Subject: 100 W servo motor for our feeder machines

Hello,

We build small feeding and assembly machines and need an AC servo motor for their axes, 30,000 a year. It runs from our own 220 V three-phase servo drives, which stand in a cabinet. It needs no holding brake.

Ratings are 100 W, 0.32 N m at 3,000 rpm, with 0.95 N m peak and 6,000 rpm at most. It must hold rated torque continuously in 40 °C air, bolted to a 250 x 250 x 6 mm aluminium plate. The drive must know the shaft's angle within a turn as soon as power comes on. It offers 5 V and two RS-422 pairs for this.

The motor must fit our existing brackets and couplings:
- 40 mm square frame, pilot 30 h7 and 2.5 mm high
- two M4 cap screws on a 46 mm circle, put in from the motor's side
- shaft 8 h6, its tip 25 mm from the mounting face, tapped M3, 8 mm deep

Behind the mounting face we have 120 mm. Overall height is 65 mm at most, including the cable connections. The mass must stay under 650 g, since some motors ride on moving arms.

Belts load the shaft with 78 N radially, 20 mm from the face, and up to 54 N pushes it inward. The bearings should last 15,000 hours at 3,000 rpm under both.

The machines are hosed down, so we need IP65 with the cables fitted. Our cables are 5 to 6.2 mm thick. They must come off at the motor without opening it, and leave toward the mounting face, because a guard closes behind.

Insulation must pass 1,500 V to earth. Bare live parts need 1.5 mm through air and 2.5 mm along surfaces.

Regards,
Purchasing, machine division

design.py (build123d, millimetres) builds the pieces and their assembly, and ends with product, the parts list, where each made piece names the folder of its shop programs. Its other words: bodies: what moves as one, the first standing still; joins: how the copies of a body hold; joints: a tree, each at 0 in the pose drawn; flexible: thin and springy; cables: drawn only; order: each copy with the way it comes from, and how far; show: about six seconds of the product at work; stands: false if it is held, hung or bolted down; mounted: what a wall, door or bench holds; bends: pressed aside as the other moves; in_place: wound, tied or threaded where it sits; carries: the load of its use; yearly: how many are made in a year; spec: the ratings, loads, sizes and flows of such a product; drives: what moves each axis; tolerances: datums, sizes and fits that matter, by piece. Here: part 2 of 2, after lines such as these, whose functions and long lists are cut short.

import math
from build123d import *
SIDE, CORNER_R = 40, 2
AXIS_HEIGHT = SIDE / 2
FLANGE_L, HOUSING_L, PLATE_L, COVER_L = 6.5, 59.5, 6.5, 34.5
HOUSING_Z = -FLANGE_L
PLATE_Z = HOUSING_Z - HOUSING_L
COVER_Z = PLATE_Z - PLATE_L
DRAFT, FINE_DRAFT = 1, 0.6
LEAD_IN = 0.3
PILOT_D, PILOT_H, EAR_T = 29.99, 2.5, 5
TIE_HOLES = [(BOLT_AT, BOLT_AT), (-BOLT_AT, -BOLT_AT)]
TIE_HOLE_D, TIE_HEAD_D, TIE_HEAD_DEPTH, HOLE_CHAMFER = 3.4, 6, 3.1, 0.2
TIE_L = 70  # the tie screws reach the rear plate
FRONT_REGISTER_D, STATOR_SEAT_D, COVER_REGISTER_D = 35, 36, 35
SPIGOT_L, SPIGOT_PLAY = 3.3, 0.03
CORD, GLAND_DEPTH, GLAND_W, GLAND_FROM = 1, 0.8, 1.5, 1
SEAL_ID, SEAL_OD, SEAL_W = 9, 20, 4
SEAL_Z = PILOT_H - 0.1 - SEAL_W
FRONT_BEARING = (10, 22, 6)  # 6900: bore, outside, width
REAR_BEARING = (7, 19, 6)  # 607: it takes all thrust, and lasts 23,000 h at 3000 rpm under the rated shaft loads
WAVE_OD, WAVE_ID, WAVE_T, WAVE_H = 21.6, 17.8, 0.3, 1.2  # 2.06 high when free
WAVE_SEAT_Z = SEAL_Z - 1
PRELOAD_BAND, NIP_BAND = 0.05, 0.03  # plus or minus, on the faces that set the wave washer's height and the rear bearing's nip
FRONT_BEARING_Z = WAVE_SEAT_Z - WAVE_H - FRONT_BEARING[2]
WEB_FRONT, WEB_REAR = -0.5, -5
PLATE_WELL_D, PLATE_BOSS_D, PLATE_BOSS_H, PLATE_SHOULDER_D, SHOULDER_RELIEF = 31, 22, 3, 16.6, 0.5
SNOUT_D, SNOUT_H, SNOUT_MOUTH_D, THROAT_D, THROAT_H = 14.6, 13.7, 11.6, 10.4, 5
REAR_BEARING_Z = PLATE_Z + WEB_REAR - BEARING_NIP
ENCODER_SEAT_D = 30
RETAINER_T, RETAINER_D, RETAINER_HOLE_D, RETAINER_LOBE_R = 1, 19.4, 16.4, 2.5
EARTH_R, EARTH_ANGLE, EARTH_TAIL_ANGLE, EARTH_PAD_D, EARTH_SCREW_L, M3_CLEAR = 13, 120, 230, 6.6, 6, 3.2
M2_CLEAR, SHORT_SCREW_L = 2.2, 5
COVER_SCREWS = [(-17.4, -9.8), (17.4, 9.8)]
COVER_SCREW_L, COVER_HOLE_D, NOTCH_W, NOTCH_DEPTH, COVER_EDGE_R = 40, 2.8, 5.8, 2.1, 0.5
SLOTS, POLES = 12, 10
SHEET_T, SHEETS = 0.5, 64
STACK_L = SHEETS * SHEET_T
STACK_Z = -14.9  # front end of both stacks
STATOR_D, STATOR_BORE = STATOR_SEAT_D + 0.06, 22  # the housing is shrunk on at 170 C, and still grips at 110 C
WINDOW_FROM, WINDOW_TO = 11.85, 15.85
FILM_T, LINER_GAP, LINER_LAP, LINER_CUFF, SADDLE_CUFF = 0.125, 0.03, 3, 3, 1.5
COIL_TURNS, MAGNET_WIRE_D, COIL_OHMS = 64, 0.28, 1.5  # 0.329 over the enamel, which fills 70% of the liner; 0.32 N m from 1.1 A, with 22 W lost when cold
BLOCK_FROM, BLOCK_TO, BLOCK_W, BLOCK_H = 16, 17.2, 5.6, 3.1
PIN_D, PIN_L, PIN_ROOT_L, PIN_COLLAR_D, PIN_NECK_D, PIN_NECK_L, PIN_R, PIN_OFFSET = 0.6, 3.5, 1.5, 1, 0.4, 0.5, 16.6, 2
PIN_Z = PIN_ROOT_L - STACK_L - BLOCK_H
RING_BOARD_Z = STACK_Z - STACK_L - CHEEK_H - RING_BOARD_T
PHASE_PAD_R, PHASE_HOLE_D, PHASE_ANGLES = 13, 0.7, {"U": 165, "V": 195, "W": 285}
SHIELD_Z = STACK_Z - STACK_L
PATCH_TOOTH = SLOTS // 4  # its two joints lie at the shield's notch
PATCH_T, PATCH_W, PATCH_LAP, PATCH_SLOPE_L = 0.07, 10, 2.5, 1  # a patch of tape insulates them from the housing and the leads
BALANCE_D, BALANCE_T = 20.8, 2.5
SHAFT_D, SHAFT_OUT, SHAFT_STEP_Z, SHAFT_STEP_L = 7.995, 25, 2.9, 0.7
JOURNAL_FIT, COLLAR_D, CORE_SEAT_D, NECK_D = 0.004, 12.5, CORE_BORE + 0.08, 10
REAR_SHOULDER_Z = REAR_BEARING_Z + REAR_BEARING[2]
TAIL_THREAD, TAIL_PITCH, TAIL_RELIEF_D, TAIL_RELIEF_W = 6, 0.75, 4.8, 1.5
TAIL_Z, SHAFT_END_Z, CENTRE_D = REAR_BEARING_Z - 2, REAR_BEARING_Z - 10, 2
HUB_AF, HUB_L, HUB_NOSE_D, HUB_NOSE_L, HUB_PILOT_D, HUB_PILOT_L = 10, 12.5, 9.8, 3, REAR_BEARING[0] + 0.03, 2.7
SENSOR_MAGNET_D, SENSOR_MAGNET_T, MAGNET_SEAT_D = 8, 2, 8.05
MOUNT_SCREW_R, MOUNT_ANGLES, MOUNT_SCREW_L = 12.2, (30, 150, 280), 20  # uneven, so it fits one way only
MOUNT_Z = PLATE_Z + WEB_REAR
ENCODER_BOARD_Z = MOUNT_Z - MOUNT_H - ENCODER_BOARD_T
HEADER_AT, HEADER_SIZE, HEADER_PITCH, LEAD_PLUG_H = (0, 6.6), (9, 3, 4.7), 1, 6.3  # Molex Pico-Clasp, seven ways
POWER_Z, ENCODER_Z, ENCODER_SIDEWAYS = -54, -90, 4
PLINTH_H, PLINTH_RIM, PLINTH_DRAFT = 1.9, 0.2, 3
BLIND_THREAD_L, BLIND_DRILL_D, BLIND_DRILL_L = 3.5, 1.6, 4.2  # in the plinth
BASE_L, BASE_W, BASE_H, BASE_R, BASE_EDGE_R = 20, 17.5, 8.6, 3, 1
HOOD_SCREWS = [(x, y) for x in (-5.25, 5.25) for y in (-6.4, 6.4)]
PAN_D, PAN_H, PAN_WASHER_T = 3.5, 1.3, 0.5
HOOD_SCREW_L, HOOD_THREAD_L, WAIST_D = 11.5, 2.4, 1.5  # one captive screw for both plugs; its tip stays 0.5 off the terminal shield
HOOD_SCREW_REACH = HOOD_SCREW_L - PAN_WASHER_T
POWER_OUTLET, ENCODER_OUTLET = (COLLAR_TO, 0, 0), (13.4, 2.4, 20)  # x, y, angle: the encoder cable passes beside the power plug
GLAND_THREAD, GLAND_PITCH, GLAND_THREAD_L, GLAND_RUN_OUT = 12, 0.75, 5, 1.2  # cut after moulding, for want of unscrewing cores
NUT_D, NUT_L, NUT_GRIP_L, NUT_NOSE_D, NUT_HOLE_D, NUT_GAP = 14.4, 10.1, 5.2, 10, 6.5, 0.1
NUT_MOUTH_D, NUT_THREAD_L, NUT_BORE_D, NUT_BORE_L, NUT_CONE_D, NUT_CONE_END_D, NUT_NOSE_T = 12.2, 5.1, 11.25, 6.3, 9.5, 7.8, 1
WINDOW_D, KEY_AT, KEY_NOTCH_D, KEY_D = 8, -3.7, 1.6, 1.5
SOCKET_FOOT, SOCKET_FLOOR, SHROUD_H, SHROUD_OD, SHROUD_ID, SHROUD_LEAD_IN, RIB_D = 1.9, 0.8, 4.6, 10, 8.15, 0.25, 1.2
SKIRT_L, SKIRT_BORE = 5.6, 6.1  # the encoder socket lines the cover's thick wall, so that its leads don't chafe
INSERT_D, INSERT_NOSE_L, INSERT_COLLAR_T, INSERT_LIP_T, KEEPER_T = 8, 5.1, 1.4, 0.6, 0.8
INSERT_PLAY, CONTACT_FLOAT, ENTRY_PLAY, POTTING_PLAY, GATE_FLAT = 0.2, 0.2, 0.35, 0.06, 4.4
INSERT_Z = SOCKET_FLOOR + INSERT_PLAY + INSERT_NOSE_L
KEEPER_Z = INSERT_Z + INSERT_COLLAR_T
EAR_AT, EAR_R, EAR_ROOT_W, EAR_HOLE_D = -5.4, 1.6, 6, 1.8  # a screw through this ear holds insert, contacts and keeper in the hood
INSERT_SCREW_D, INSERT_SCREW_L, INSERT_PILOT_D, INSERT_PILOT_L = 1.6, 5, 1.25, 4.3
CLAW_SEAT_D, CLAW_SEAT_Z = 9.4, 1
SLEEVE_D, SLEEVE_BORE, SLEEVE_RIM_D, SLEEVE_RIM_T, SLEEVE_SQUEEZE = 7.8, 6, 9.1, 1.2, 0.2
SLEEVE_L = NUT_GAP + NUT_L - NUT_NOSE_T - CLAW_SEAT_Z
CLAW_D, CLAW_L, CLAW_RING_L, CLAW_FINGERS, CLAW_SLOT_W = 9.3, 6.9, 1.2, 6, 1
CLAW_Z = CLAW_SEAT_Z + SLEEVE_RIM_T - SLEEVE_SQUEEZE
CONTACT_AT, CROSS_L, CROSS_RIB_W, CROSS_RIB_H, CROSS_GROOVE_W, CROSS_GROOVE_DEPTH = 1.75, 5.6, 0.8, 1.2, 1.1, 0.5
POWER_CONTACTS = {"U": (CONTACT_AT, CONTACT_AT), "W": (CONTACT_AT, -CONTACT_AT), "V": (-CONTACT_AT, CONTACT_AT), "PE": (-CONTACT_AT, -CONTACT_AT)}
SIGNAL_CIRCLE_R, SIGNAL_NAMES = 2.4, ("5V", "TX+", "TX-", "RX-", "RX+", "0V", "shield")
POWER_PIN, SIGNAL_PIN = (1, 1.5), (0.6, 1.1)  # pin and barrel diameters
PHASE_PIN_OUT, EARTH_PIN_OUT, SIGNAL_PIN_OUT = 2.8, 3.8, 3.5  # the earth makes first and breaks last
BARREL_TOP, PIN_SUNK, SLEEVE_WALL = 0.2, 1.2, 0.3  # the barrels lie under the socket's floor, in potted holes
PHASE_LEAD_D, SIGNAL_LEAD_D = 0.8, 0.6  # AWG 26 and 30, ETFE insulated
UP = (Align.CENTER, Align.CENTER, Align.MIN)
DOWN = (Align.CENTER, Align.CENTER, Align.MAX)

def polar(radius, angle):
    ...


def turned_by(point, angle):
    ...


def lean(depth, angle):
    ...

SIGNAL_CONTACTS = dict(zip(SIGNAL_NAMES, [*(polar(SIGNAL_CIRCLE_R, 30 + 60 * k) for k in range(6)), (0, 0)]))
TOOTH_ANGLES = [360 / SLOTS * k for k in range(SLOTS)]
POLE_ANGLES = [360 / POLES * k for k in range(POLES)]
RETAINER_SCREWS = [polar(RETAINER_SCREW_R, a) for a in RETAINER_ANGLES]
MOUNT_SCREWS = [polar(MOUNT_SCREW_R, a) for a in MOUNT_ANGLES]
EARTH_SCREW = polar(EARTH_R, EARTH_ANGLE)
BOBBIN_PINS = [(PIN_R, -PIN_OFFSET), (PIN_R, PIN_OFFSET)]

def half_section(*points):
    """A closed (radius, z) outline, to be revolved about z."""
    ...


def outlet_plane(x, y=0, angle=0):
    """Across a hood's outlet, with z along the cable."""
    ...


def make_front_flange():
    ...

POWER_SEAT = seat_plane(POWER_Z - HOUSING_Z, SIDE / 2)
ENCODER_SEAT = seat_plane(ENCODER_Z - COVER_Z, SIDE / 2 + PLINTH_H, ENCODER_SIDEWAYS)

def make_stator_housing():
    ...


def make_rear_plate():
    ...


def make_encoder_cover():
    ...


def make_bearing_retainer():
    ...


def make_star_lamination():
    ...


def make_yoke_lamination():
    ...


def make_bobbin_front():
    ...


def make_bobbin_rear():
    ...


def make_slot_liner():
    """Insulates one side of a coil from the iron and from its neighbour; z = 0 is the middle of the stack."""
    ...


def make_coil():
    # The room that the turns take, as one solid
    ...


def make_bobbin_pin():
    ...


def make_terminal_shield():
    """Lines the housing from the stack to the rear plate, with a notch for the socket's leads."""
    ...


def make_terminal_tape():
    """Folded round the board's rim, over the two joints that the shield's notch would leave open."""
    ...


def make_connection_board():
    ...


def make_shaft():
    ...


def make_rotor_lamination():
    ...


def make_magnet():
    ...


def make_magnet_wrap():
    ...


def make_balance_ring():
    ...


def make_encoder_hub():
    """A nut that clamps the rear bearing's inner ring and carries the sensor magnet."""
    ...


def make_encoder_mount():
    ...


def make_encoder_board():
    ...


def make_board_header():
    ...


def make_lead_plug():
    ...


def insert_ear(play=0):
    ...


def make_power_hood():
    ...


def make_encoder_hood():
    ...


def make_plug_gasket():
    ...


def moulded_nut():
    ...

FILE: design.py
def make_gland_nut():
    with BuildPart() as nut:
        add(moulded_nut())
        Cylinder(GLAND_THREAD / 2, NUT_THREAD_L, align=UP, mode=Mode.SUBTRACT)
    return nut.part


def make_gland_claw():
    """Six fingers, which the nut's cone bends in on the sleeve; the ring presses the sleeve's rim into the hood."""
    bore, outside, taper = SLEEVE_D / 2, CLAW_D / 2, lean(CLAW_L, FINE_DRAFT)
    with BuildPart() as claw:
        revolve(half_section((bore, 0), (outside, 0), (outside - taper, CLAW_L - 0.2), (outside - taper - 0.15, CLAW_L), (bore + taper, CLAW_L)), Axis.Z)
        with Locations((0, 0, CLAW_RING_L)):
            with PolarLocations(SLEEVE_D / 2, CLAW_FINGERS):
                Box(CLAW_D / 2, CLAW_SLOT_W, CLAW_L, align=UP, mode=Mode.SUBTRACT)
    return claw.part


def make_gland_sleeve():
    with BuildPart() as sleeve:
        Cylinder(SLEEVE_D / 2, SLEEVE_L, align=UP)
        Cylinder(SLEEVE_RIM_D / 2, SLEEVE_RIM_T, align=UP)
        Hole(SLEEVE_BORE / 2)
    return sleeve.part


def cross(length, width, z):
    """Between the four power contacts."""
    with BuildSketch(Plane.XY.offset(z)) as arms:
        SlotOverall(length, width)
        SlotOverall(length, width, rotation=90)
    return arms.sketch


def socket(contacts, pin, barrel):
    """The half of a connector that stays on the motor; z = 0 is the hood's seat."""
    foot, outer, inner = WINDOW_D / 2 - 0.05, SHROUD_OD / 2, SHROUD_ID / 2
    rim = outer - lean(SHROUD_H, FINE_DRAFT)
    with BuildPart() as body:
        revolve(half_section((0, -SOCKET_FOOT), (foot - LEAD_IN, -SOCKET_FOOT), (foot, LEAD_IN - SOCKET_FOOT), (foot, 0), (0, 0)), Axis.Z)
        with Locations((KEY_AT, 0)):
            Cylinder(KEY_D / 2, SOCKET_FOOT, align=DOWN)
        revolve(half_section((0, 0), (outer, 0), (rim, SHROUD_H - SHROUD_LEAD_IN), (rim - SHROUD_LEAD_IN, SHROUD_H), (inner, SHROUD_H),
                             (inner - lean(SHROUD_H - SOCKET_FLOOR, FINE_DRAFT), SOCKET_FLOOR), (0, SOCKET_FLOOR)), Axis.Z)
        with Locations((-inner, 0, SOCKET_FLOOR)):
            Cone(RIB_D / 2, RIB_D / 2 - 0.05, SHROUD_H - SOCKET_FLOOR, align=UP)  # keys the insert
        with Locations(*[(x, y, BARREL_TOP) for x, y in contacts.values()]):
            Hole((pin + POTTING_PLAY) / 2)
            Cylinder((barrel + POTTING_PLAY) / 2, BARREL_TOP + SOCKET_FOOT, align=DOWN, mode=Mode.SUBTRACT)
    return body.part


def make_power_socket():
    with BuildPart() as body:
        add(socket(POWER_CONTACTS, *POWER_PIN))
        extrude(cross(CROSS_L + CROSS_GROOVE_W, CROSS_GROOVE_W, SOCKET_FLOOR), -CROSS_GROOVE_DEPTH, mode=Mode.SUBTRACT)
    return body.part


def make_encoder_socket():
    outer, inner, taper = WINDOW_D / 2 - 0.05, SKIRT_BORE / 2, lean(SKIRT_L - SOCKET_FOOT, FINE_DRAFT)
    with BuildPart() as body:
        add(socket(SIGNAL_CONTACTS, *SIGNAL_PIN))
        revolve(half_section((inner, -1), (outer, -1), (outer, -SOCKET_FOOT), (outer - taper, LEAD_IN - SKIRT_L), (outer - taper - LEAD_IN, -SKIRT_L),
                             (inner + taper, -SKIRT_L), (inner, -SOCKET_FOOT)), Axis.Z)
        with Locations((KEY_AT, 0, -SOCKET_FOOT)):
            Cone(KEY_D / 2 - taper, KEY_D / 2, SKIRT_L - SOCKET_FOOT, align=DOWN)
    return body.part


def insert(contacts, pin):
    """The carrier of a plug's contacts; z = 0 is its collar's underside."""
    r, collar, top = INSERT_D / 2, (SHROUD_OD - 0.1) / 2, INSERT_COLLAR_T
    with BuildPart() as body:
        revolve(half_section((0, -INSERT_NOSE_L), (r - 0.05 - LEAD_IN, -INSERT_NOSE_L), (r - 0.05, LEAD_IN - INSERT_NOSE_L), (r, 0), (collar, 0),
                             (collar, top - LEAD_IN), (collar - LEAD_IN, top), (0, top)), Axis.Z)
        extrude(insert_ear(), top)
        split(bisect_by=Plane.YZ.offset(GATE_FLAT), keep=Keep.BOTTOM)  # room for the gate's scar
        with Locations((-SHROUD_ID / 2, 0, 0)):
            Cone(RIB_D / 2 + 0.15, RIB_D / 2 + 0.1, INSERT_NOSE_L, align=DOWN, mode=Mode.SUBTRACT)
        with Locations((EAR_AT, 0)):
            Cylinder(EAR_HOLE_D / 2, top, align=UP, mode=Mode.SUBTRACT)
        with Locations(*[(x, y, top) for x, y in contacts.values()]):
            CounterBoreHole((pin + ENTRY_PLAY) / 2, (pin + CONTACT_FLOAT) / 2 + SLEEVE_WALL, top + INSERT_NOSE_L - INSERT_LIP_T)
    return body.part


def keeper(contacts, pin):
    """Shuts the contacts in their chambers, where they float to find the pins."""
    with BuildPart() as disc:
        with BuildSketch():
            Circle(INSERT_D / 2)
            with Locations((EAR_AT, 0)):
                Circle(EAR_R + INSERT_PLAY, mode=Mode.SUBTRACT)
            with Locations(*contacts.values()):
                Circle((pin + ENTRY_PLAY) / 2, mode=Mode.SUBTRACT)
        extrude(amount=KEEPER_T)
    return disc.part


def make_power_keeper():
    with BuildPart() as disc:
        add(keeper(POWER_CONTACTS, POWER_PIN[0]))
        extrude(cross(CROSS_L + INSERT_PLAY, CROSS_RIB_W + INSERT_PLAY, 0), KEEPER_T, mode=Mode.SUBTRACT)
    return disc.part


def make_encoder_keeper():
    return keeper(SIGNAL_CONTACTS, SIGNAL_PIN[0])


def make_power_insert():
    with BuildPart() as body:
        add(insert(POWER_CONTACTS, POWER_PIN[0]))
        extrude(cross(CROSS_L, CROSS_RIB_W, INSERT_COLLAR_T), CROSS_RIB_H)
    return body.part


def make_encoder_insert():
    return insert(SIGNAL_CONTACTS, SIGNAL_PIN[0])


def pin_contact(pin, barrel, out):
    tip, floor = SOCKET_FLOOR + out, BARREL_TOP - 0.3
    with BuildPart() as contact:
        revolve(half_section((0, floor), (pin / 2, floor), (pin / 2, -PIN_SUNK), (barrel / 2, -PIN_SUNK), (barrel / 2, BARREL_TOP), (pin / 2, BARREL_TOP),
                             (pin / 2, tip - pin / 2), (pin / 5, tip), (0, tip)), Axis.Z)
    return contact.part


def socket_contact(pin):
    mouth, top = INSERT_LIP_T - INSERT_NOSE_L, INSERT_COLLAR_T - 0.1
    with BuildPart() as contact:
        with Locations((0, 0, mouth)):
            Cylinder(pin / 2 + SLEEVE_WALL, top - mouth, align=UP)
            Cylinder(pin / 2, EARTH_PIN_OUT - 0.5, align=UP, mode=Mode.SUBTRACT)
        with Locations((0, 0, top)):
            Cylinder(pin / 2, 2, align=DOWN, mode=Mode.SUBTRACT)  # crimp barrel for the user's cable
    return contact.part


def make_power_pin():
    return pin_contact(*POWER_PIN, PHASE_PIN_OUT)


def make_earth_pin():
    return pin_contact(*POWER_PIN, EARTH_PIN_OUT)


def make_signal_pin():
    return pin_contact(*SIGNAL_PIN, SIGNAL_PIN_OUT)


def make_power_contact():
    return socket_contact(POWER_PIN[0])


def make_signal_contact():
    return socket_contact(SIGNAL_PIN[0])


# Standard parts


def ball_track(bore, outside, width, play=0):
    with BuildSketch(Plane.XZ) as track:
        with Locations(((bore + outside) / 4, width / 2)):
            Circle(0.14 * (outside - bore) + play)
    return track.sketch


def inner_ring(bore, outside, width):
    with BuildPart() as ring:
        Cylinder(bore / 2 + 0.16 * (outside - bore), width, align=UP)
        Hole(bore / 2)
        revolve(ball_track(bore, outside, width, 0.02), Axis.Z, mode=Mode.SUBTRACT)
    return ring.part


def outer_ring(bore, outside, width):
    # Its seals, its cage and its row of balls are one solid with it
    shield, rim = bore / 2 + 0.16 * (outside - bore) + 0.05, outside / 2 - 0.14 * (outside - bore)
    with BuildPart() as ring:
        revolve(half_section((rim, 0), (outside / 2, 0), (outside / 2, width), (rim, width), (rim, width - 0.3), (shield, width - 0.3), (shield, 0.3), (rim, 0.3)), Axis.Z)
        revolve(ball_track(bore, outside, width), Axis.Z)
    return ring.part


def make_front_inner_ring():
    return inner_ring(*FRONT_BEARING)


def make_front_outer_ring():
    return outer_ring(*FRONT_BEARING)


def make_rear_inner_ring():
    return inner_ring(*REAR_BEARING)


def make_rear_outer_ring():
    return outer_ring(*REAR_BEARING)


def wave_edge(radius):
    wave = (WAVE_H - WAVE_T) / 2
    return Edge.make_spline([(*polar(radius, a), wave + wave * math.cos(math.radians(3 * a))) for a in range(0, 360, 10)], periodic=True)


def make_wave_washer():
    with BuildPart() as washer:
        extrude(Face.make_surface_from_curves(wave_edge(WAVE_ID / 2), wave_edge(WAVE_OD / 2)), amount=WAVE_T, dir=(0, 0, 1))
    return washer.part


GARTER_R, GARTER_Z, GARTER_CORD = 6.3, 3.1, 0.8


def make_shaft_seal():
    lip, rim = SEAL_ID / 2, SEAL_OD / 2
    with BuildPart() as seal:
        revolve(half_section((lip + 0.6, 0), (rim - 0.3, 0), (rim, 0.4), (rim, SEAL_W - 0.2), (rim - 0.2, SEAL_W), (rim - 1.7, SEAL_W), (rim - 1.9, 1.2),
                             (GARTER_R, 1.2), (GARTER_R - 0.2, GARTER_Z - 0.8), (GARTER_R, GARTER_Z), (GARTER_R - 0.1, SEAL_W - 0.25), (lip + 0.3, SEAL_W - 0.25),
                             (lip, GARTER_Z + 0.2), (lip, GARTER_Z), (lip + 0.6, 1.2)), Axis.Z)
        with Locations((0, 0, GARTER_Z)):
            Torus(GARTER_R, GARTER_CORD / 2, mode=Mode.SUBTRACT)
    return seal.part


def make_garter_spring():
    with BuildPart() as spring:
        with Locations((0, 0, GARTER_Z)):
            Torus(GARTER_R, GARTER_CORD / 2)
    return spring.part


def o_ring(bore):
    with BuildPart() as ring:
        Torus((bore + CORD) / 2, CORD / 2)
    return ring.part


def make_spigot_o_ring():
    return o_ring(FRONT_REGISTER_D - 2 * CORD)


def make_plate_o_ring():
    return o_ring(STATOR_SEAT_D - 2 * CORD)


def make_sensor_magnet():
    with BuildPart() as magnet:
        Cylinder(SENSOR_MAGNET_D / 2, SENSOR_MAGNET_T, align=UP)
        chamfer(magnet.edges().filter_by(GeomType.CIRCLE), 0.2)
    return magnet.part


def cap_screw(d, length, head_d, key):
    with BuildPart() as screw:
        Cylinder(head_d / 2, d, align=UP)
        fillet(screw.edges().group_by(Axis.Z)[-1], 0.12 * d)
        Cylinder(d / 2, length, align=DOWN)
        chamfer(screw.edges().group_by(Axis.Z)[0], 0.12 * d)
        with BuildSketch(Plane.XY.offset(d)):
            RegularPolygon(key / 2, 6, major_radius=False, rotation=20)
        extrude(amount=-0.55 * d, mode=Mode.SUBTRACT)
    return screw.part


def make_tie_screw():
    return cap_screw(3, TIE_L, 5.5, 2.5)


def make_cover_screw():
    return cap_screw(2.5, COVER_SCREW_L, 4.5, 2)


def pan_screw(d, length, head_d, head_h):
    with BuildPart() as screw:
        Cylinder(head_d / 2, head_h, align=UP)
        fillet(screw.edges().group_by(Axis.Z)[-1], 0.4 * head_h)
        Cylinder(d / 2, length, align=DOWN)
        chamfer(screw.edges().group_by(Axis.Z)[0], 0.12 * d)
        with BuildSketch(Plane.XY.offset(head_h)):
            Rectangle(1.05 * d, 0.3 * d)
            Rectangle(0.3 * d, 1.05 * d)
        extrude(amount=-0.55 * head_h, taper=12, mode=Mode.SUBTRACT)
    return screw.part


def make_short_screw():
    return pan_screw(2, SHORT_SCREW_L, 4, 1.6)


def make_mount_screw():
    return pan_screw(2, MOUNT_SCREW_L, 4, 1.6)


def make_earth_screw():
    return pan_screw(3, EARTH_SCREW_L, 5.6, 2.4)


def make_insert_screw():
    return pan_screw(INSERT_SCREW_D, INSERT_SCREW_L, 3, 1.3)


def make_hood_screw():
    # One solid with its captive spring washer
    waist_l = HOOD_SCREW_REACH - HOOD_THREAD_L
    with BuildPart() as screw:
        Cylinder(PAN_D / 2, PAN_WASHER_T, align=UP)
        chamfer(screw.edges().group_by(Axis.Z)[-1], 0.15)
        with Locations((0, 0, PAN_WASHER_T)):
            add(pan_screw(2, HOOD_SCREW_L, PAN_D, PAN_H))
        Cylinder(PAN_D / 2, waist_l, align=DOWN, mode=Mode.SUBTRACT)
        Cylinder(WAIST_D / 2, waist_l, align=DOWN)
    return screw.part


LOCK_WASHER_D, LOCK_WASHER_T, LOCK_WASHER_TEETH = 6, 0.4, 9
TAG_RING, TAG_T, TAG_L, TAG_BARREL_D, TAG_BARREL_L = 5.2, 0.5, 9, 2.1, 4


def make_earth_lock_washer():
    with BuildPart() as washer:
        with BuildSketch():
            Circle(LOCK_WASHER_D / 2)
            Circle(M3_CLEAR / 2, mode=Mode.SUBTRACT)
            with PolarLocations(LOCK_WASHER_D / 2, LOCK_WASHER_TEETH):
                Rectangle(1.4, 0.6, mode=Mode.SUBTRACT)
        extrude(amount=LOCK_WASHER_T)
    return washer.part


def make_earth_tag():
    with BuildPart() as tag:
        Cylinder(TAG_RING / 2, TAG_T, align=UP)
        with Locations(((TAG_L - TAG_BARREL_L + 1) / 2, 0)):
            Box(TAG_L - TAG_BARREL_L + 1, TAG_BARREL_D - 0.2, TAG_T, align=UP)
        Hole(M3_CLEAR / 2)
        with Locations(Location((TAG_L - TAG_BARREL_L / 2, 0, TAG_BARREL_D / 2 - 0.1), (0, 90, 0))):
            Cylinder(TAG_BARREL_D / 2, TAG_BARREL_L)
            Cylinder(PHASE_LEAD_D / 2, TAG_BARREL_L, mode=Mode.SUBTRACT)
    return tag.part


# Places


def at(z, x=0, y=0, turn=0):
    """From the motor's frame to the product's: the shaft points along +x, the plugs are on top."""
    return Location(Plane((0, 0, AXIS_HEIGHT), x_dir=(0, 1, 0), z_dir=(1, 0, 0))) * Location((x, y, z), (0, 0, turn))


FLIP = Rot(180, 0, 0)
POWER = Location((POWER_Z, 0, SIDE))
ENCODER = Location((ENCODER_Z, ENCODER_SIDEWAYS, SIDE + PLINTH_H))
GLANDS = [POWER * Location(outlet_plane(*POWER_OUTLET)), ENCODER * Location(outlet_plane(*ENCODER_OUTLET))]
SHEET_Z = [STACK_Z - SHEET_T * (k + 1) for k in range(SHEETS)]
GLAND_MIDDLE = GLAND_FROM + GLAND_W / 2
RETAINER_Z = REAR_BEARING_Z - RETAINER_T
EARTH = at(PLATE_Z + SPIGOT_L + LOCK_WASHER_T, *EARTH_SCREW, EARTH_TAIL_ANGLE)

if __name__ == "__main__":
    star, yoke, core = make_star_lamination(), make_yoke_lamination(), make_rotor_lamination()
    bobbin_front, bobbin_rear, liner, coil, bobbin_pin = make_bobbin_front(), make_bobbin_rear(), make_slot_liner(), make_coil(), make_bobbin_pin()
    magnet, balance_ring = make_magnet(), make_balance_ring()
    nut, claw, sleeve = make_gland_nut(), make_gland_claw(), make_gland_sleeve()
    power_pin, signal_pin, power_contact, signal_contact = make_power_pin(), make_signal_pin(), make_power_contact(), make_signal_contact()
    spigot_o_ring, gasket = make_spigot_o_ring(), make_plug_gasket()
    tie_screw, cover_screw, short_screw, mount_screw = make_tie_screw(), make_cover_screw(), make_short_screw(), make_mount_screw()
    hood_screw, insert_screw = make_hood_screw(), make_insert_screw()
    assembly = Compound(children=[
        at(0) * make_front_flange(),  # Front flange-1
        at(HOUSING_Z) * make_stator_housing(),  # Stator housing-1
        at(PLATE_Z) * make_rear_plate(),  # Rear plate-1
        at(COVER_Z) * make_encoder_cover(),  # Encoder cover-1
        *[at(-TIE_HEAD_DEPTH, *p) * tie_screw for p in TIE_HOLES],  # Tie screw
        *[at(COVER_Z - COVER_L + NOTCH_DEPTH, *p) * FLIP * cover_screw for p in COVER_SCREWS],  # Cover screw
        *[at(z - GLAND_MIDDLE) * spigot_o_ring for z in (HOUSING_Z, COVER_Z)],  # Spigot O-ring
        at(PLATE_Z + GLAND_MIDDLE) * make_plate_o_ring(),  # Plate O-ring-1
        at(SEAL_Z) * make_shaft_seal(),  # Shaft seal-1
        at(SEAL_Z) * make_garter_spring(),  # Seal garter-1
        at(WAVE_SEAT_Z - WAVE_H) * make_wave_washer(),  # Wave washer-1
        at(FRONT_BEARING_Z) * make_front_outer_ring(),  # Front bearing outer ring-1
        at(FRONT_BEARING_Z) * make_front_inner_ring(),  # Front bearing inner ring-1
        at(REAR_BEARING_Z) * make_rear_outer_ring(),  # Rear bearing outer ring-1
        at(REAR_BEARING_Z) * make_rear_inner_ring(),  # Rear bearing inner ring-1
        at(RETAINER_Z) * make_bearing_retainer(),  # Bearing retainer-1
        *[at(RETAINER_Z, *p) * FLIP * short_screw for p in RETAINER_SCREWS],  # Retainer screw
        *[at(z) * star for z in SHEET_Z],  # Stator star lamination
        *[at(z) * yoke for z in SHEET_Z],  # Stator yoke lamination
        *[at(STACK_Z, turn=a) * bobbin_front for a in TOOTH_ANGLES],  # Bobbin front cap

        *[at(STACK_Z - STACK_L, turn=a) * bobbin_rear for a in TOOTH_ANGLES],  # Bobbin rear cap
        *[at(STACK_Z - STACK_L / 2, turn=a) * side * liner for a in TOOTH_ANGLES for side in (Pos(), FLIP)],  # Slot liner
        *[at(STACK_Z, turn=a) * coil for a in TOOTH_ANGLES],  # Stator coil
        *[at(STACK_Z + PIN_Z, *turned_by(p, a)) * bobbin_pin for a in TOOTH_ANGLES for p in BOBBIN_PINS],  # Bobbin pin
        at(RING_BOARD_Z) * make_connection_board(),  # Connection board-1
        at(RING_BOARD_Z, turn=TOOTH_ANGLES[PATCH_TOOTH]) * make_terminal_tape(),  # Terminal tape-1
        at(SHIELD_Z) * make_terminal_shield(),  # Terminal shield-1
        EARTH * Pos(0, 0, -LOCK_WASHER_T) * make_earth_lock_washer(),  # Earth lock washer-1
        EARTH * make_earth_tag(),  # Earth tag-1
        EARTH * Pos(0, 0, TAG_T) * make_earth_screw(),  # Earth screw-1
        at(0) * make_shaft(),  # Shaft-1
        *[at(z) * core for z in SHEET_Z],  # Rotor lamination
        *[at(STACK_Z, turn=a) * magnet for a in POLE_ANGLES],  # Rotor magnet
        at(STACK_Z) * make_magnet_wrap(),  # Magnet wrap-1
        *[at(z) * balance_ring for z in (STACK_Z, STACK_Z - STACK_L - BALANCE_T)],  # Balance ring
        at(REAR_BEARING_Z) * make_encoder_hub(),  # Encoder hub-1
        at(REAR_BEARING_Z - HUB_L) * make_sensor_magnet(),  # Encoder magnet-1
        at(MOUNT_Z) * make_encoder_mount(),  # Encoder mount-1
        at(ENCODER_BOARD_Z) * make_encoder_board(),  # Encoder board-1
        *[at(ENCODER_BOARD_Z, *p) * FLIP * mount_screw for p in MOUNT_SCREWS],  # Encoder screw
        at(ENCODER_BOARD_Z, *HEADER_AT) * make_board_header(),  # Board header-1
        at(ENCODER_BOARD_Z, *HEADER_AT) * make_lead_plug(),  # Lead plug-1
        POWER * make_power_socket(),  # Power socket-1
        *[POWER * Pos(*POWER_CONTACTS[phase]) * power_pin for phase in PHASE_ANGLES],  # Power pin
        POWER * Pos(*POWER_CONTACTS["PE"]) * make_earth_pin(),  # Earth pin-1
        POWER * Pos(0, 0, INSERT_Z) * make_power_insert(),  # Power plug insert-1
        *[POWER * Pos(*p, INSERT_Z) * power_contact for p in POWER_CONTACTS.values()],  # Power contact
        POWER * Pos(0, 0, KEEPER_Z) * make_power_keeper(),  # Power contact keeper-1
        POWER * make_power_hood(),  # Power hood-1
        ENCODER * make_encoder_socket(),  # Encoder socket-1
        *[ENCODER * Pos(*p) * signal_pin for p in SIGNAL_CONTACTS.values()],  # Signal pin
        ENCODER * Pos(0, 0, INSERT_Z) * make_encoder_insert(),  # Encoder plug insert-1
        *[ENCODER * Pos(*p, INSERT_Z) * signal_contact for p in SIGNAL_CONTACTS.values()],  # Signal contact
        ENCODER * Pos(0, 0, KEEPER_Z) * make_encoder_keeper(),  # Encoder contact keeper-1
        ENCODER * make_encoder_hood(),  # Encoder hood-1
        *[seat * Pos(EAR_AT, 0, INSERT_Z) * FLIP * insert_screw for seat in (POWER, ENCODER)],  # Insert screw
        *[seat * Pos(*p, BASE_H) * hood_screw for seat in (POWER, ENCODER) for p in HOOD_SCREWS],  # Hood screw
        *[seat * gasket for seat in (POWER, ENCODER)],  # Plug gasket
        *[gland * Pos(0, 0, CLAW_SEAT_Z) * sleeve for gland in GLANDS],  # Gland sleeve
        *[gland * Pos(0, 0, CLAW_Z) * claw for gland in GLANDS],  # Gland claw
        *[gland * Pos(0, 0, NUT_GAP) * nut for gland in GLANDS],  # Gland nut
    ])


def copies(name, count):
    return [f"{name}-{k + 1}" for k in range(count)]


def made(folder, material, finish):
    return {"folder": folder, "material": material, "finish": finish}


def bought(name, material, finish, grams, **more):
    return {"bought": name, "material": material, "finish": finish, "grams": grams, **more}


def thread(male, d, pitch, start, end):
    return {"male": male, "d": d, "pitch": pitch, "from": list(start), "to": list(end)}


def tapped(d, pitch, spots, z0, z1):
    return [thread(False, d, pitch, (*p, z0), (*p, z1)) for p in spots]


def seat_threads(plane, depth):
    return [thread(False, 2, 0.4, plane.from_local_coords((*p, 0)), plane.from_local_coords((*p, -depth))) for p in HOOD_SCREWS]


def gland_thread(outlet_at):
    plane = outlet_plane(*outlet_at)
    return [thread(True, GLAND_THREAD, GLAND_PITCH, tuple(plane.offset(GLAND_RUN_OUT).origin), tuple(plane.offset(GLAND_THREAD_L).origin))]


def fit(diameter, z, size, **more):
    return {"at": [0, diameter / 2, z], "size": size, **more}


def face_at(radius, z, band):
    return {"at": [0, -radius, z], "place": band}


def spigot_fits(register_d, root_z, way, **more):
    """A spigot and the floor of its O-ring's groove."""
    return [fit(register_d - SPIGOT_PLAY, root_z + way * GLAND_FROM / 2, "js7", **more), fit(register_d - 2 * GLAND_DEPTH, root_z + way * GLAND_MIDDLE, "h9", ra=1.6)]


def drawing(datums, *features):
    return {"general": "ISO 2768-mK", "datums": [list(p) for p in datums], "features": list(features)}


def spot(place, x=0, y=0, z=0):
    return [round(v, 3) for v in (place * Pos(x, y, z)).position]


def way(place, x=0, y=0, z=0):
    return [round(b - a, 3) for a, b in zip(spot(place), spot(place, x, y, z))]


def lead(d, colour, *stations):
    """A wire on the frame, through (place, point, direction)."""
    return {"d": d, "finish": colour, "through": [["frame", spot(place, *point), way(place, *heading)] for place, point, heading in stations]}


def put(names, side, travel):
    return {"put": [names] if isinstance(names, str) else list(names), "from": list(side), "travel": travel}


FRONT, REAR, ABOVE, BELOW = (1, 0, 0), (-1, 0, 0), (0, 0, 1), (0, 0, -1)
MOTOR = at(0)
STARS, YOKES, CORES = (copies(f"{kind} lamination", SHEETS) for kind in ("Stator star", "Stator yoke", "Rotor"))
FRONT_CAPS, REAR_CAPS, LINERS = copies("Bobbin front cap", SLOTS), copies("Bobbin rear cap", SLOTS), copies("Slot liner", 2 * SLOTS)
COILS, PINS, MAGNETS = copies("Stator coil", SLOTS), copies("Bobbin pin", 2 * SLOTS), copies("Rotor magnet", POLES)
POWER_PINS, POWER_SLEEVES = [*copies("Power pin", len(PHASE_ANGLES)), "Earth pin-1"], copies("Power contact", len(POWER_CONTACTS))
SIGNAL_PINS, SIGNAL_SLEEVES = copies("Signal pin", len(SIGNAL_CONTACTS)), copies("Signal contact", len(SIGNAL_CONTACTS))
FRONT_RINGS = ["Front bearing inner ring-1", "Front bearing outer ring-1"]
REAR_RINGS = ["Rear bearing inner ring-1", "Rear bearing outer ring-1"]


def service_loop(name, radius, z, to_angle):
    """From a pin of the power socket, clockwise round the rear plate's snout."""
    along, across = POWER_CONTACTS[name]
    tail = [(POWER, (along, across, -depth), BELOW) for depth in (PIN_SUNK, SOCKET_FOOT)]
    clear = (MOTOR, (across + 0.3, PIN_R - 1, (POWER_Z + along + z) / 2), (0.3, -1, (z - POWER_Z - along) / 3))
    return [*tail, clear, *[(MOTOR, (*polar(radius, a), z), (*polar(1, a - 90), 0)) for a in range(60, to_angle - 330, -30)]]


def phase_lead(phase, colour, radius, z):
    angle = PHASE_ANGLES[phase]
    return lead(PHASE_LEAD_D, colour, *service_loop(phase, radius, z, angle), (MOTOR, (*polar(PHASE_PAD_R, angle), RING_BOARD_Z), (0, 0, 1)))


def coil_end(angle, side):
    tooth, block = at(STACK_Z, turn=angle), -STACK_L - BLOCK_H
    return lead(MAGNET_WIRE_D, "copper", (tooth, (WINDOW_TO - 1.5, side, block), (1, 0, -0.3)),
                (tooth, (PIN_R - PIN_COLLAR_D / 2, side, block - 0.35), (1, 0, 0)))


# Ways of the board header, left to right
HEADER_WAYS = ("RX+", "RX-", "0V", "shield", "5V", "TX-", "TX+")


def signal_lead(name, colour):
    """With a loop, so that the cover draws off far enough to pull the lead plug."""
    across, (along, beside) = HEADER_AT[0] + HEADER_PITCH * (HEADER_WAYS.index(name) - 3), SIGNAL_CONTACTS[name]
    mouth, near, far, low = ENCODER_BOARD_Z - LEAD_PLUG_H, 2.8, 8.8, -7
    return lead(SIGNAL_LEAD_D, colour, (MOTOR, (across, HEADER_AT[1], mouth), (0, 0, -1)),
                *[(MOTOR, (across, y, mouth - back), heading) for y, back, heading in (
                    (HEADER_AT[1] - near, near, (0, -1, 0)), (low, near, (0, -1, 0)), (low - (far - near) / 2, (near + far) / 2, (0, 0, -1)),
                    (low, far, (0, 1, 0)), (HEADER_AT[1], far, (0, 1, 0)), (HEADER_AT[1] + 5, near + 1, (0.2, 0, 1)))],
                (ENCODER, (along, beside, -SKIRT_L - 0.5), ABOVE), (ENCODER, (along, beside, -PIN_SUNK), ABOVE))


product = {
    "name": "AC servo motor, 40 mm flange, 100 W",
    "yearly": 30000,
    "pieces": {
        "Front flange": made("front_flange", "aluminium A380", "aluminium"),
        "Stator housing": {**made("stator_housing", "aluminium 6063-T6", "#1f2123 paint"), "threads": seat_threads(POWER_SEAT, SIDE / 2 - math.sqrt(STATOR_SEAT_D**2 / 4 - HOOD_SCREWS[0][1] ** 2))},
        "Rear plate": {**made("rear_plate", "aluminium A380", "aluminium"),
                       "threads": tapped(3, 0.5, TIE_HOLES, 0, -PLATE_L) + tapped(2.5, 0.45, COVER_SCREWS, 0, -PLATE_L)
                       + tapped(2, 0.4, [*RETAINER_SCREWS, *MOUNT_SCREWS], WEB_FRONT, WEB_REAR) + tapped(3, 0.5, [EARTH_SCREW], SPIGOT_L, WEB_REAR)},
        "Encoder cover": {**made("encoder_cover", "aluminium A380", "#26282a paint"), "threads": seat_threads(ENCODER_SEAT, BLIND_THREAD_L)},
        "Bearing retainer": made("bearing_retainer", "stainless spring steel 301", "stainless steel"),
        "Stator star lamination": made("star_lamination", "electrical steel M400-50A", "steel"),
        "Stator yoke lamination": made("yoke_lamination", "electrical steel M400-50A", "steel"),
        "Bobbin front cap": made("bobbin_front", "PPS-GF40", "#b9a77f plastic"),
        "Bobbin rear cap": made("bobbin_rear", "PPS-GF40", "#b9a77f plastic"),
        "Terminal shield": {**made("terminal_shield", "PET", "#ece8da plastic"), "flexible": True},  # electrical polyester film, good for 130 C
        "Connection board": made("connection_board", "FR4", "green"),
        "Shaft": {**made("shaft", "steel C45", "bright steel"),
                  "threads": [thread(True, TAIL_THREAD, TAIL_PITCH, (0, 0, SHAFT_END_Z), (0, 0, TAIL_Z - TAIL_RELIEF_W))]},
        "Rotor lamination": made("rotor_lamination", "electrical steel M400-50A", "steel"),
        "Balance ring": made("balance_ring", "brass C360", "brass"),
        "Encoder hub": {**made("encoder_hub", "brass C360", "brass"), "threads": tapped(TAIL_THREAD, TAIL_PITCH, [(0, 0)], -HUB_PILOT_L, SENSOR_MAGNET_T - HUB_L)},
        "Encoder mount": made("encoder_mount", "PPS-GF40", "#3a342c plastic"),
        "Encoder board": made("encoder_board", "FR4", "green"),
        "Power socket": made("power_socket", "PBT-GF30 V0", "#1c1c1e plastic"),
        "Encoder socket": made("encoder_socket", "PBT-GF30 V0", "#1c1c1e plastic"),
        "Power plug insert": made("power_insert", "PBT-GF30 V0", "#1c1c1e plastic"),
        "Encoder plug insert": made("encoder_insert", "PBT-GF30 V0", "#1c1c1e plastic"),
        "Power contact keeper": made("power_keeper", "PBT-GF30 V0", "#1c1c1e plastic"),
        "Encoder contact keeper": made("encoder_keeper", "PBT-GF30 V0", "#1c1c1e plastic"),
        "Power hood": {**made("power_hood", "PA6-GF30 V0", "#28292b plastic"), "threads": gland_thread(POWER_OUTLET)},
        "Encoder hood": {**made("encoder_hood", "PA6-GF30 V0", "#28292b plastic"), "threads": gland_thread(ENCODER_OUTLET)},
        "Gland nut": {**made("gland_nut", "PA6-GF30 V0", "#28292b plastic"), "threads": tapped(GLAND_THREAD, GLAND_PITCH, [(0, 0)], GLAND_RUN_OUT, NUT_THREAD_L)},
        "Gland claw": {**made("gland_claw", "PA6", "#1c1c1e plastic"), "flexible": True},
        "Gland sleeve": made("gland_sleeve", "rubber NBR", "black rubber"),
        "Plug gasket": made("plug_gasket", "rubber NBR", "black rubber"),
        "Stator coil": bought(f"enamelled copper wire {MAGNET_WIRE_D} mm, grade 2, class F, {COIL_TURNS} turns, {COIL_OHMS} ohm", "copper", "copper", 3),
        # The winding machine cuts and creases the liners from the reel
        "Slot liner": bought(f"slot insulation film {FILM_T} x {STACK_L + 2 * LINER_CUFF:g} mm, class F, on the reel", "PEN film", "#ece8da plastic", 0.096, flexible=True),
        "Terminal tape": bought(f"polyimide insulating tape {PATCH_T} x {PATCH_W} mm, acrylic adhesive, class H, 6 kV, on the reel", "polyimide film", "#c9791e plastic", 0.008, flexible=True),
        "Bobbin pin": bought(f"shouldered terminal pin {PIN_D} x {PIN_L}, grooved, tinned", "phosphor bronze", "tinned", 0.011),
        "Rotor magnet": bought("neodymium arc magnet N48SH, 32 x 4.8 x 2.1", "neodymium", "nickel", 2.35),
        "Magnet wrap": bought("resin-bonded glass banding tape 0.15 mm", "glass fibre", "#d9cf9a plastic", 0.6),
        "Encoder magnet": bought("bonded neodymium disc magnet 8 x 2, 0.6 T, magnetised across", "neodymium", "black paint", 0.61),
        # Both bearings are ordered 2RS and C3, since their k5 journals take up normal clearance
        "Front bearing inner ring": {"bought": "BEARING 6900"},
        "Front bearing outer ring": {"bought": "BEARING 6900"},
        "Rear bearing inner ring": {"bought": "BEARING 607"},
        "Rear bearing outer ring": {"bought": "BEARING 607"},
        "Wave washer": bought("wave spring washer for bearing 608, 21.6 x 17.8 x 0.3, 30 N", "spring steel", "bright steel", 0.277, flexible=True),
        "Shaft seal": bought("rotary shaft seal 9 x 20 x 4, type A, fkm", "rubber FKM", "black rubber", 1.9),
        "Seal garter": bought("rotary shaft seal 9 x 20 x 4, type A, fkm", "stainless steel 304", "stainless steel", 0.08),
        "Spigot O-ring": {"bought": "ORING 33x1"},
        "Plate O-ring": {"bought": "ORING 34x1"},
        # Tie, cover, retainer and encoder screws go in with thread lock, which is not among the joins
        "Tie screw": {"bought": f"ISO4762 M3x{TIE_L}", "finish": "blackened steel"},
        "Cover screw": {"bought": f"ISO4762 M2.5x{COVER_SCREW_L}", "finish": "stainless steel"},
        "Retainer screw": {"bought": f"ISO7045 M2x{SHORT_SCREW_L}"},
        "Earth screw": {"bought": f"ISO7045 M3x{EARTH_SCREW_L}"},
        "Encoder screw": {"bought": f"ISO7045 M2x{MOUNT_SCREW_L}"},
        "Insert screw": {"bought": f"TAPPING {INSERT_SCREW_D}x{INSERT_SCREW_L}"},
        "Hood screw": bought(f"captive pan head screw M2x{HOOD_SCREW_L}, length within 0.2, waisted, cross recess, with spring washer", "stainless steel 304", "stainless steel", 0.3,
                             threads=[thread(True, 2, 0.4, (0, 0, HOOD_THREAD_L - HOOD_SCREW_REACH), (0, 0, -HOOD_SCREW_REACH))]),
        "Earth lock washer": bought("toothed lock washer DIN 6797 A 3.2", "spring steel", "zinc steel", 0.052),
        "Earth tag": bought("crimp ring terminal 0.5 mm2, M3, bare", "copper, tinned", "tinned", 0.19),
        "Board header": bought("Molex Pico-Clasp header 501331-0707, 7 ways, 1 A, 105 C", "PA6", "#efe8d6 plastic", 0.2),
        "Lead plug": bought("Molex Pico-Clasp plug 501330-0700, 7 ways, 1 A, 105 C", "PBT-GF30", "white plastic", 0.12),
        "Power pin": bought("crimp pin contact 1 mm, 250 V 5 A, gold plated", "brass C360", "gold", 0.035),
        "Earth pin": bought("crimp pin contact 1 mm, leading, 250 V 5 A, gold plated", "brass C360", "gold", 0.042),
        "Power contact": bought("crimp socket contact 1 mm, 250 V 5 A, gold plated", "phosphor bronze", "gold", 0.056),
        "Signal pin": bought("crimp pin contact 0.6 mm, 2 A, gold plated", "brass C360", "gold", 0.02),
        "Signal contact": bought("crimp socket contact 0.6 mm, 2 A, gold plated", "phosphor bronze", "gold", 0.038),
    },
    "bodies": {
        "frame": ["Front flange-1"],
        "rotor": ["Shaft-1", *CORES, *MAGNETS, "Magnet wrap-1", *copies("Balance ring", 2), FRONT_RINGS[0], REAR_RINGS[0], "Encoder hub-1", "Encoder magnet-1"],
    },
    "joins": [
        # The stacks are bonded by the sheets' own varnish; the wound stator is impregnated, and the housing shrunk on
        *[[a, b, "glue"] for stack in (STARS, YOKES) for a, b in zip(stack, stack[1:])],
        *[[star, yoke, "glue"] for star, yoke in zip(STARS, YOKES)],
        *[[yoke, "Stator housing-1", "press"] for yoke in YOKES],
        *[[coil, cap, "linked"] for caps in (FRONT_CAPS, REAR_CAPS) for coil, cap in zip(COILS, caps)],  # wound on
        *[[COILS[k // 2], liner, "glue"] for k, liner in enumerate(LINERS)],  # the resin also bonds liners and caps to the iron
        *[[REAR_CAPS[k // 2], pin, "overmould"] for k, pin in enumerate(PINS)],
        ["Terminal shield-1", "Stator housing-1", "glue"],
        *[[pin, "Connection board-1", "solder"] for pin in PINS],
        *[["Terminal tape-1", part, "glue"] for part in ("Connection board-1", REAR_CAPS[PATCH_TOOTH])],  # its own adhesive; the impregnating resin seals its edges
        # Core and balance rings are pressed over the shaft's straight knurl, the bearings onto its ground journals
        *[[part, "Shaft-1", "press"] for part in (*CORES, *copies("Balance ring", 2), FRONT_RINGS[0], REAR_RINGS[0])],
        # The same resin also bonds each magnet to all sheets of the core, in its channel
        *[["Magnet wrap-1", magnet, "glue"] for magnet in MAGNETS],
        ["Encoder magnet-1", "Encoder hub-1", "glue"],
        ["Encoder hub-1", "Shaft-1", "glue"],  # thread lock, since the shaft reverses
        ["Shaft seal-1", "Front flange-1", "press"],
        ["Board header-1", "Encoder board-1", "solder"],
        ["Lead plug-1", "Board header-1", "press"],
        ["Power socket-1", "Stator housing-1", "glue"],
        ["Encoder socket-1", "Encoder cover-1", "glue"],
        # The pins are potted in their sockets
        *[[pin, carrier, "glue"] for pins, carrier in ((POWER_PINS, "Power socket-1"), (SIGNAL_PINS, "Encoder socket-1")) for pin in pins],
    ],
    "joints": [{"name": "shaft", "type": "hinge", "on": "frame", "moves": "rotor", "at": [0, 0, AXIS_HEIGHT], "axis": [1, 0, 0]}],
    "bends": [[claw, nut] for claw, nut in zip(copies("Gland claw", 2), copies("Gland nut", 2))],
    "drives": [{"joint": "shaft", "by": ["Stator coil-1", "Rotor magnet-1"], "rated": 0.32, "peak": 0.95, "speed": 36000, "brake": False}],  # 6000 rpm at most
    # Supply, from the servo drive in its cabinet:
    #   U, V, W: 220 V three-phase, 1.1 A rated and 3.5 A peak; power plug, three leads, connection board, twelve coils in star
    #   PE: power plug's leading pin, green-yellow lead, crimped ring terminal under an M3 screw in the bare rear plate
    #   5 V, 0.15 A and two RS-422 pairs: encoder plug, seven leads, header of the encoder board, which makes its own 3.3 V
    # There is no brake, fan or stop button. Fuse, overload protection and safe torque off are in the drive.
    "cables": [
        # Pulled straight, the phase leads let the socket stand outside its window, and the earth lead lets the rear plate lie beside the housing
        phase_lead("U", "red plastic", 15, POWER_Z - 0.5),
        phase_lead("V", "white plastic", 14, POWER_Z - 2.5),
        phase_lead("W", "black plastic", 12, POWER_Z - 1),
        lead(PHASE_LEAD_D, "#7fae2a plastic", *service_loop("PE", EARTH_R, POWER_Z - 5, EARTH_ANGLE + 45), (EARTH, (TAG_L, 0, TAG_BARREL_D / 2 - 0.1), (-1, 0, 0))),
        *[signal_lead(name, f"{colour} plastic") for name, colour in zip(SIGNAL_NAMES, ("red", "orange", "yellow", "white", "blue", "black", "grey"))],
        *[coil_end(a, y) for a in TOOTH_ANGLES for _, y in BOBBIN_PINS],
    ],
    "order": [
        # The mould forms each rear cap round its two pins. Caps and liners are wound on a mandrel, and the liners' flaps are shut afterwards
        *[{"group": f"tooth coil {k + 1}", "steps": [
            {"put": PINS[2 * k:2 * k + 2]}, put(REAR_CAPS[k], FRONT, 6),
            *[put(liner, FRONT, 6) for liner in LINERS[2 * k:2 * k + 2]], put(FRONT_CAPS[k], FRONT, 6), {"put": [COILS[k]], "in_place": "wound"}]}
          for k in range(SLOTS)],
        # Star, yoke and rotor core are each stacked first, and fitted as one block; the finished stator is impregnated, and ground inside and out
        {"group": "stator", "steps": [
            {"put": [STARS[-1]]}, *[put(star, FRONT, 5) for star in STARS[-2::-1]],
            *[put(f"@tooth coil {k + 1}", (0, *polar(1, a)), 8) for k, a in enumerate(TOOTH_ANGLES)],
            *[put(yoke, FRONT, STACK_L + 5) for yoke in YOKES[::-1]],
            put("Connection board-1", REAR, 6), put("Terminal tape-1", way(MOTOR, y=1, z=-1), 6)]},
        {"group": "rotor", "steps": [
            {"put": ["Shaft-1"]}, put("Balance ring-1", REAR, 70), *[put(core, REAR, 70) for core in CORES], put("Balance ring-2", REAR, 40),
            *[put(magnet, (0, *polar(1, a)), 5) for magnet, a in zip(MAGNETS, POLE_ANGLES)],
            {"put": ["Magnet wrap-1"], "in_place": "wound"}, put(FRONT_RINGS, FRONT, 40)]},
        # The phase leads are soldered to the board on the bench. Their crimped pins are led out through the shield's notch and the window, and potted in the socket outside it.
        {"group": "power socket", "steps": [{"put": ["Power socket-1"]}, put(POWER_PINS, BELOW, 8)]},
        {"group": "encoder socket", "steps": [{"put": ["Encoder socket-1"]}, put(SIGNAL_PINS, BELOW, 12)]},
        {"group": "cover", "steps": [{"put": ["Encoder cover-1"]}, put("@encoder socket", ABOVE, 6)]},
        {"group": "end shield", "steps": [
            {"put": ["Rear plate-1"]}, put("Plate O-ring-1", FRONT, 15), put("Spigot O-ring-2", REAR, 5),
            put("Earth lock washer-1", FRONT, 15), put("Earth tag-1", FRONT, 15), put("Earth screw-1", FRONT, 20)]},
        {"group": "housing", "steps": [
            {"put": ["Stator housing-1"]}, put("@stator", REAR, HOUSING_L), put("Terminal shield-1", REAR, 22), put("@power socket", ABOVE, 6),
            put("@end shield", REAR, 20)]},
        {"group": "encoder board", "steps": [{"put": ["Encoder board-1"]}, put("Board header-1", REAR, 5)]},
        {"group": "magnet hub", "steps": [{"put": ["Encoder hub-1"]}, put("Encoder magnet-1", REAR, 5)]},
        *[step for k, (name, sleeves) in enumerate((("Power", POWER_SLEEVES), ("Encoder", SIGNAL_SLEEVES))) for step in (
            {"group": f"{name.lower()} insert", "steps": [{"put": [f"{name} plug insert-1"]}, put(sleeves, ABOVE, 8), put(f"{name} contact keeper-1", ABOVE, 3)]},
            {"group": f"{name.lower()} plug", "steps": [
                {"put": [f"{name} hood-1"]}, put(f"@{name.lower()} insert", BELOW, 12), put(f"Insert screw-{k + 1}", BELOW, 14),
                *[put(f"Gland {part}-{k + 1}", way(GLANDS[k], z=1), 12) for part in ("sleeve", "claw", "nut")]]})],
        {"group": "flange", "steps": [{"put": ["Front flange-1"]}, put("Spigot O-ring-1", REAR, 5), put("Wave washer-1", REAR, 10)]},
        # The shaft stands on its tip in an anvil post, which carries the work until the rear bearing is on
        {"put": ["@rotor"]},  # magnetised and balanced before this step
        put("@flange", FRONT, 40),  # it waits round the post's foot, mouth up, and is raised onto the front bearing
        put("@housing", REAR, 80),  # a pilot on the shaft's tail runs in the snout's throat, and holds the magnets off the bore
        put(copies("Tie screw", 2), FRONT, TIE_L + 5),
        put(REAR_RINGS, REAR, 16),  # pressed by its inner ring against the post; the frame hangs free, so no ball takes the force
        put("Bearing retainer-1", REAR, 10),
        put(copies("Retainer screw", 3), REAR, 12),
        put("@magnet hub", REAR, 12),
        put("Encoder mount-1", REAR, 15),
        put("@encoder board", REAR, 5),
        put(copies("Encoder screw", 3), REAR, MOUNT_SCREW_L + 2),
        put("Lead plug-1", REAR, 6),  # it hangs on the cover's leads
        put("@cover", REAR, 25),
        put(copies("Cover screw", 2), REAR, COVER_SCREW_L + 3),
        put(["Shaft seal-1", "Seal garter-1"], FRONT, 30),
        put(copies("Plug gasket", 2), ABOVE, 6),
        put("@power plug", ABOVE, 16),
        put(copies("Hood screw", 8)[:4], ABOVE, 22),
        put("@encoder plug", ABOVE, 16),
        put(copies("Hood screw", 8)[4:], ABOVE, 22),
    ],
    "show": [{"move": {"shaft": 90}, "seconds": 0.6}, {"move": {"shaft": 180}, "seconds": 0.6}, {"move": {"shaft": 360}, "seconds": 0.8},
             {"move": {"shaft": 1440}, "seconds": 2, "steady": True}, {"move": {"shaft": 0}, "seconds": 2}],
    # Pilot and shaft end are drawn at the middle of h7 and h6, the journals at the middle of k5
    "tolerances": {
        "Front flange": drawing([(SIDE / 2 - 2, 0, 0), (0, PILOT_D / 2, 1)], fit(PILOT_D, 1, "js7"), fit(FRONT_BEARING[1], FRONT_BEARING_Z + 3, "H7", position=0.03, ra=0.8),
                                fit(SEAL_OD, 0, "H8", position=0.05), *spigot_fits(FRONT_REGISTER_D, -FLANGE_L, -1, position=0.03),
                                face_at(SIDE / 2 - 1, -FLANGE_L, PRELOAD_BAND), face_at(WAVE_OD / 2 - 1, WAVE_SEAT_Z, PRELOAD_BAND)),
        "Stator housing": drawing([(SIDE / 2 - 1, 0, 0), (0, FRONT_REGISTER_D / 2, -3)], fit(FRONT_REGISTER_D, -3, "H7"),
                                  fit(STATOR_SEAT_D, -HOUSING_L / 2, "H6", position=0.03), face_at(SIDE / 2 - 1, -HOUSING_L, PRELOAD_BAND)),
        "Rear plate": drawing([(SIDE / 2 - 1, 0, 0), (0, (STATOR_SEAT_D - SPIGOT_PLAY) / 2, 0.5)], *spigot_fits(STATOR_SEAT_D, 0, 1),
                              *spigot_fits(COVER_REGISTER_D, -PLATE_L, -1, position=0.05), fit(REAR_BEARING[1], WEB_REAR + 2, "H7", position=0.03, ra=0.8),
                              fit(THROAT_D, THROAT_H / 2, "H9", position=0.05), fit(ENCODER_SEAT_D, WEB_REAR - 2, "H8", position=0.05),
                              face_at(PLATE_SHOULDER_D / 2 + 0.5, REAR_SHOULDER_Z - PLATE_Z, NIP_BAND), face_at(ENCODER_SEAT_D / 2 - 1, WEB_REAR, NIP_BAND)),
        "Encoder cover": drawing([(SIDE / 2 - 1, 0, 0), (0, COVER_REGISTER_D / 2, -2)], fit(COVER_REGISTER_D, -2, "H8", ra=1.6)),
        "Stator yoke lamination": drawing([(STATOR_D / 2 - 0.5, 0, 0), (0, STATOR_D / 2, SHEET_T / 2)], fit(STATOR_D, SHEET_T / 2, "js6")),
        "Shaft": drawing([(0, COLLAR_D / 2 - 0.5, FRONT_BEARING_Z), (0, (FRONT_BEARING[0] + JOURNAL_FIT) / 2, FRONT_BEARING_Z + 3)],
                         fit(FRONT_BEARING[0] + JOURNAL_FIT, FRONT_BEARING_Z + 3, "js5", ra=0.4), fit(REAR_BEARING[0] + JOURNAL_FIT, REAR_BEARING_Z + 2, "js5", position=0.01, ra=0.4),
                         fit(SHAFT_D, SHAFT_OUT / 2, "js6", position=0.02, ra=0.8), fit(SEAL_ID, 0, "h8", position=0.02, ra=0.4),
                         fit(CORE_SEAT_D, STACK_Z - STACK_L / 2, "js8", position=0.03), fit(NECK_D, PLATE_Z + THROAT_H / 2, "h9", position=0.05),
                         face_at(NECK_D / 2 - 0.5, REAR_SHOULDER_Z, PRELOAD_BAND)),
    },
    "carries": [{"on": ["Shaft-1"], "newtons": 78}],
    "stands": False,
    "mounted": ["Front flange-1"],
    "spec": {
        "size": [SHAFT_OUT - COVER_Z + COVER_L, SIDE, None], "grams": 570, "volts": 220, "watts": 100, "ip": 65, "rpm": 3000,
        "mates": [["Front flange-1", "PCD 46"], ["Shaft-1", "M3"]],
        "loads": [{"on": "Shaft-1", "newtons": 78, "way": [0, 0, -1], "at": [20, 0, AXIS_HEIGHT]},
                  {"on": "Shaft-1", "newtons": 54, "way": [-1, 0, 0], "at": [SHAFT_OUT, 0, AXIS_HEIGHT]}, {"joint": "shaft", "newton_metres": 0.95}],
    },
}
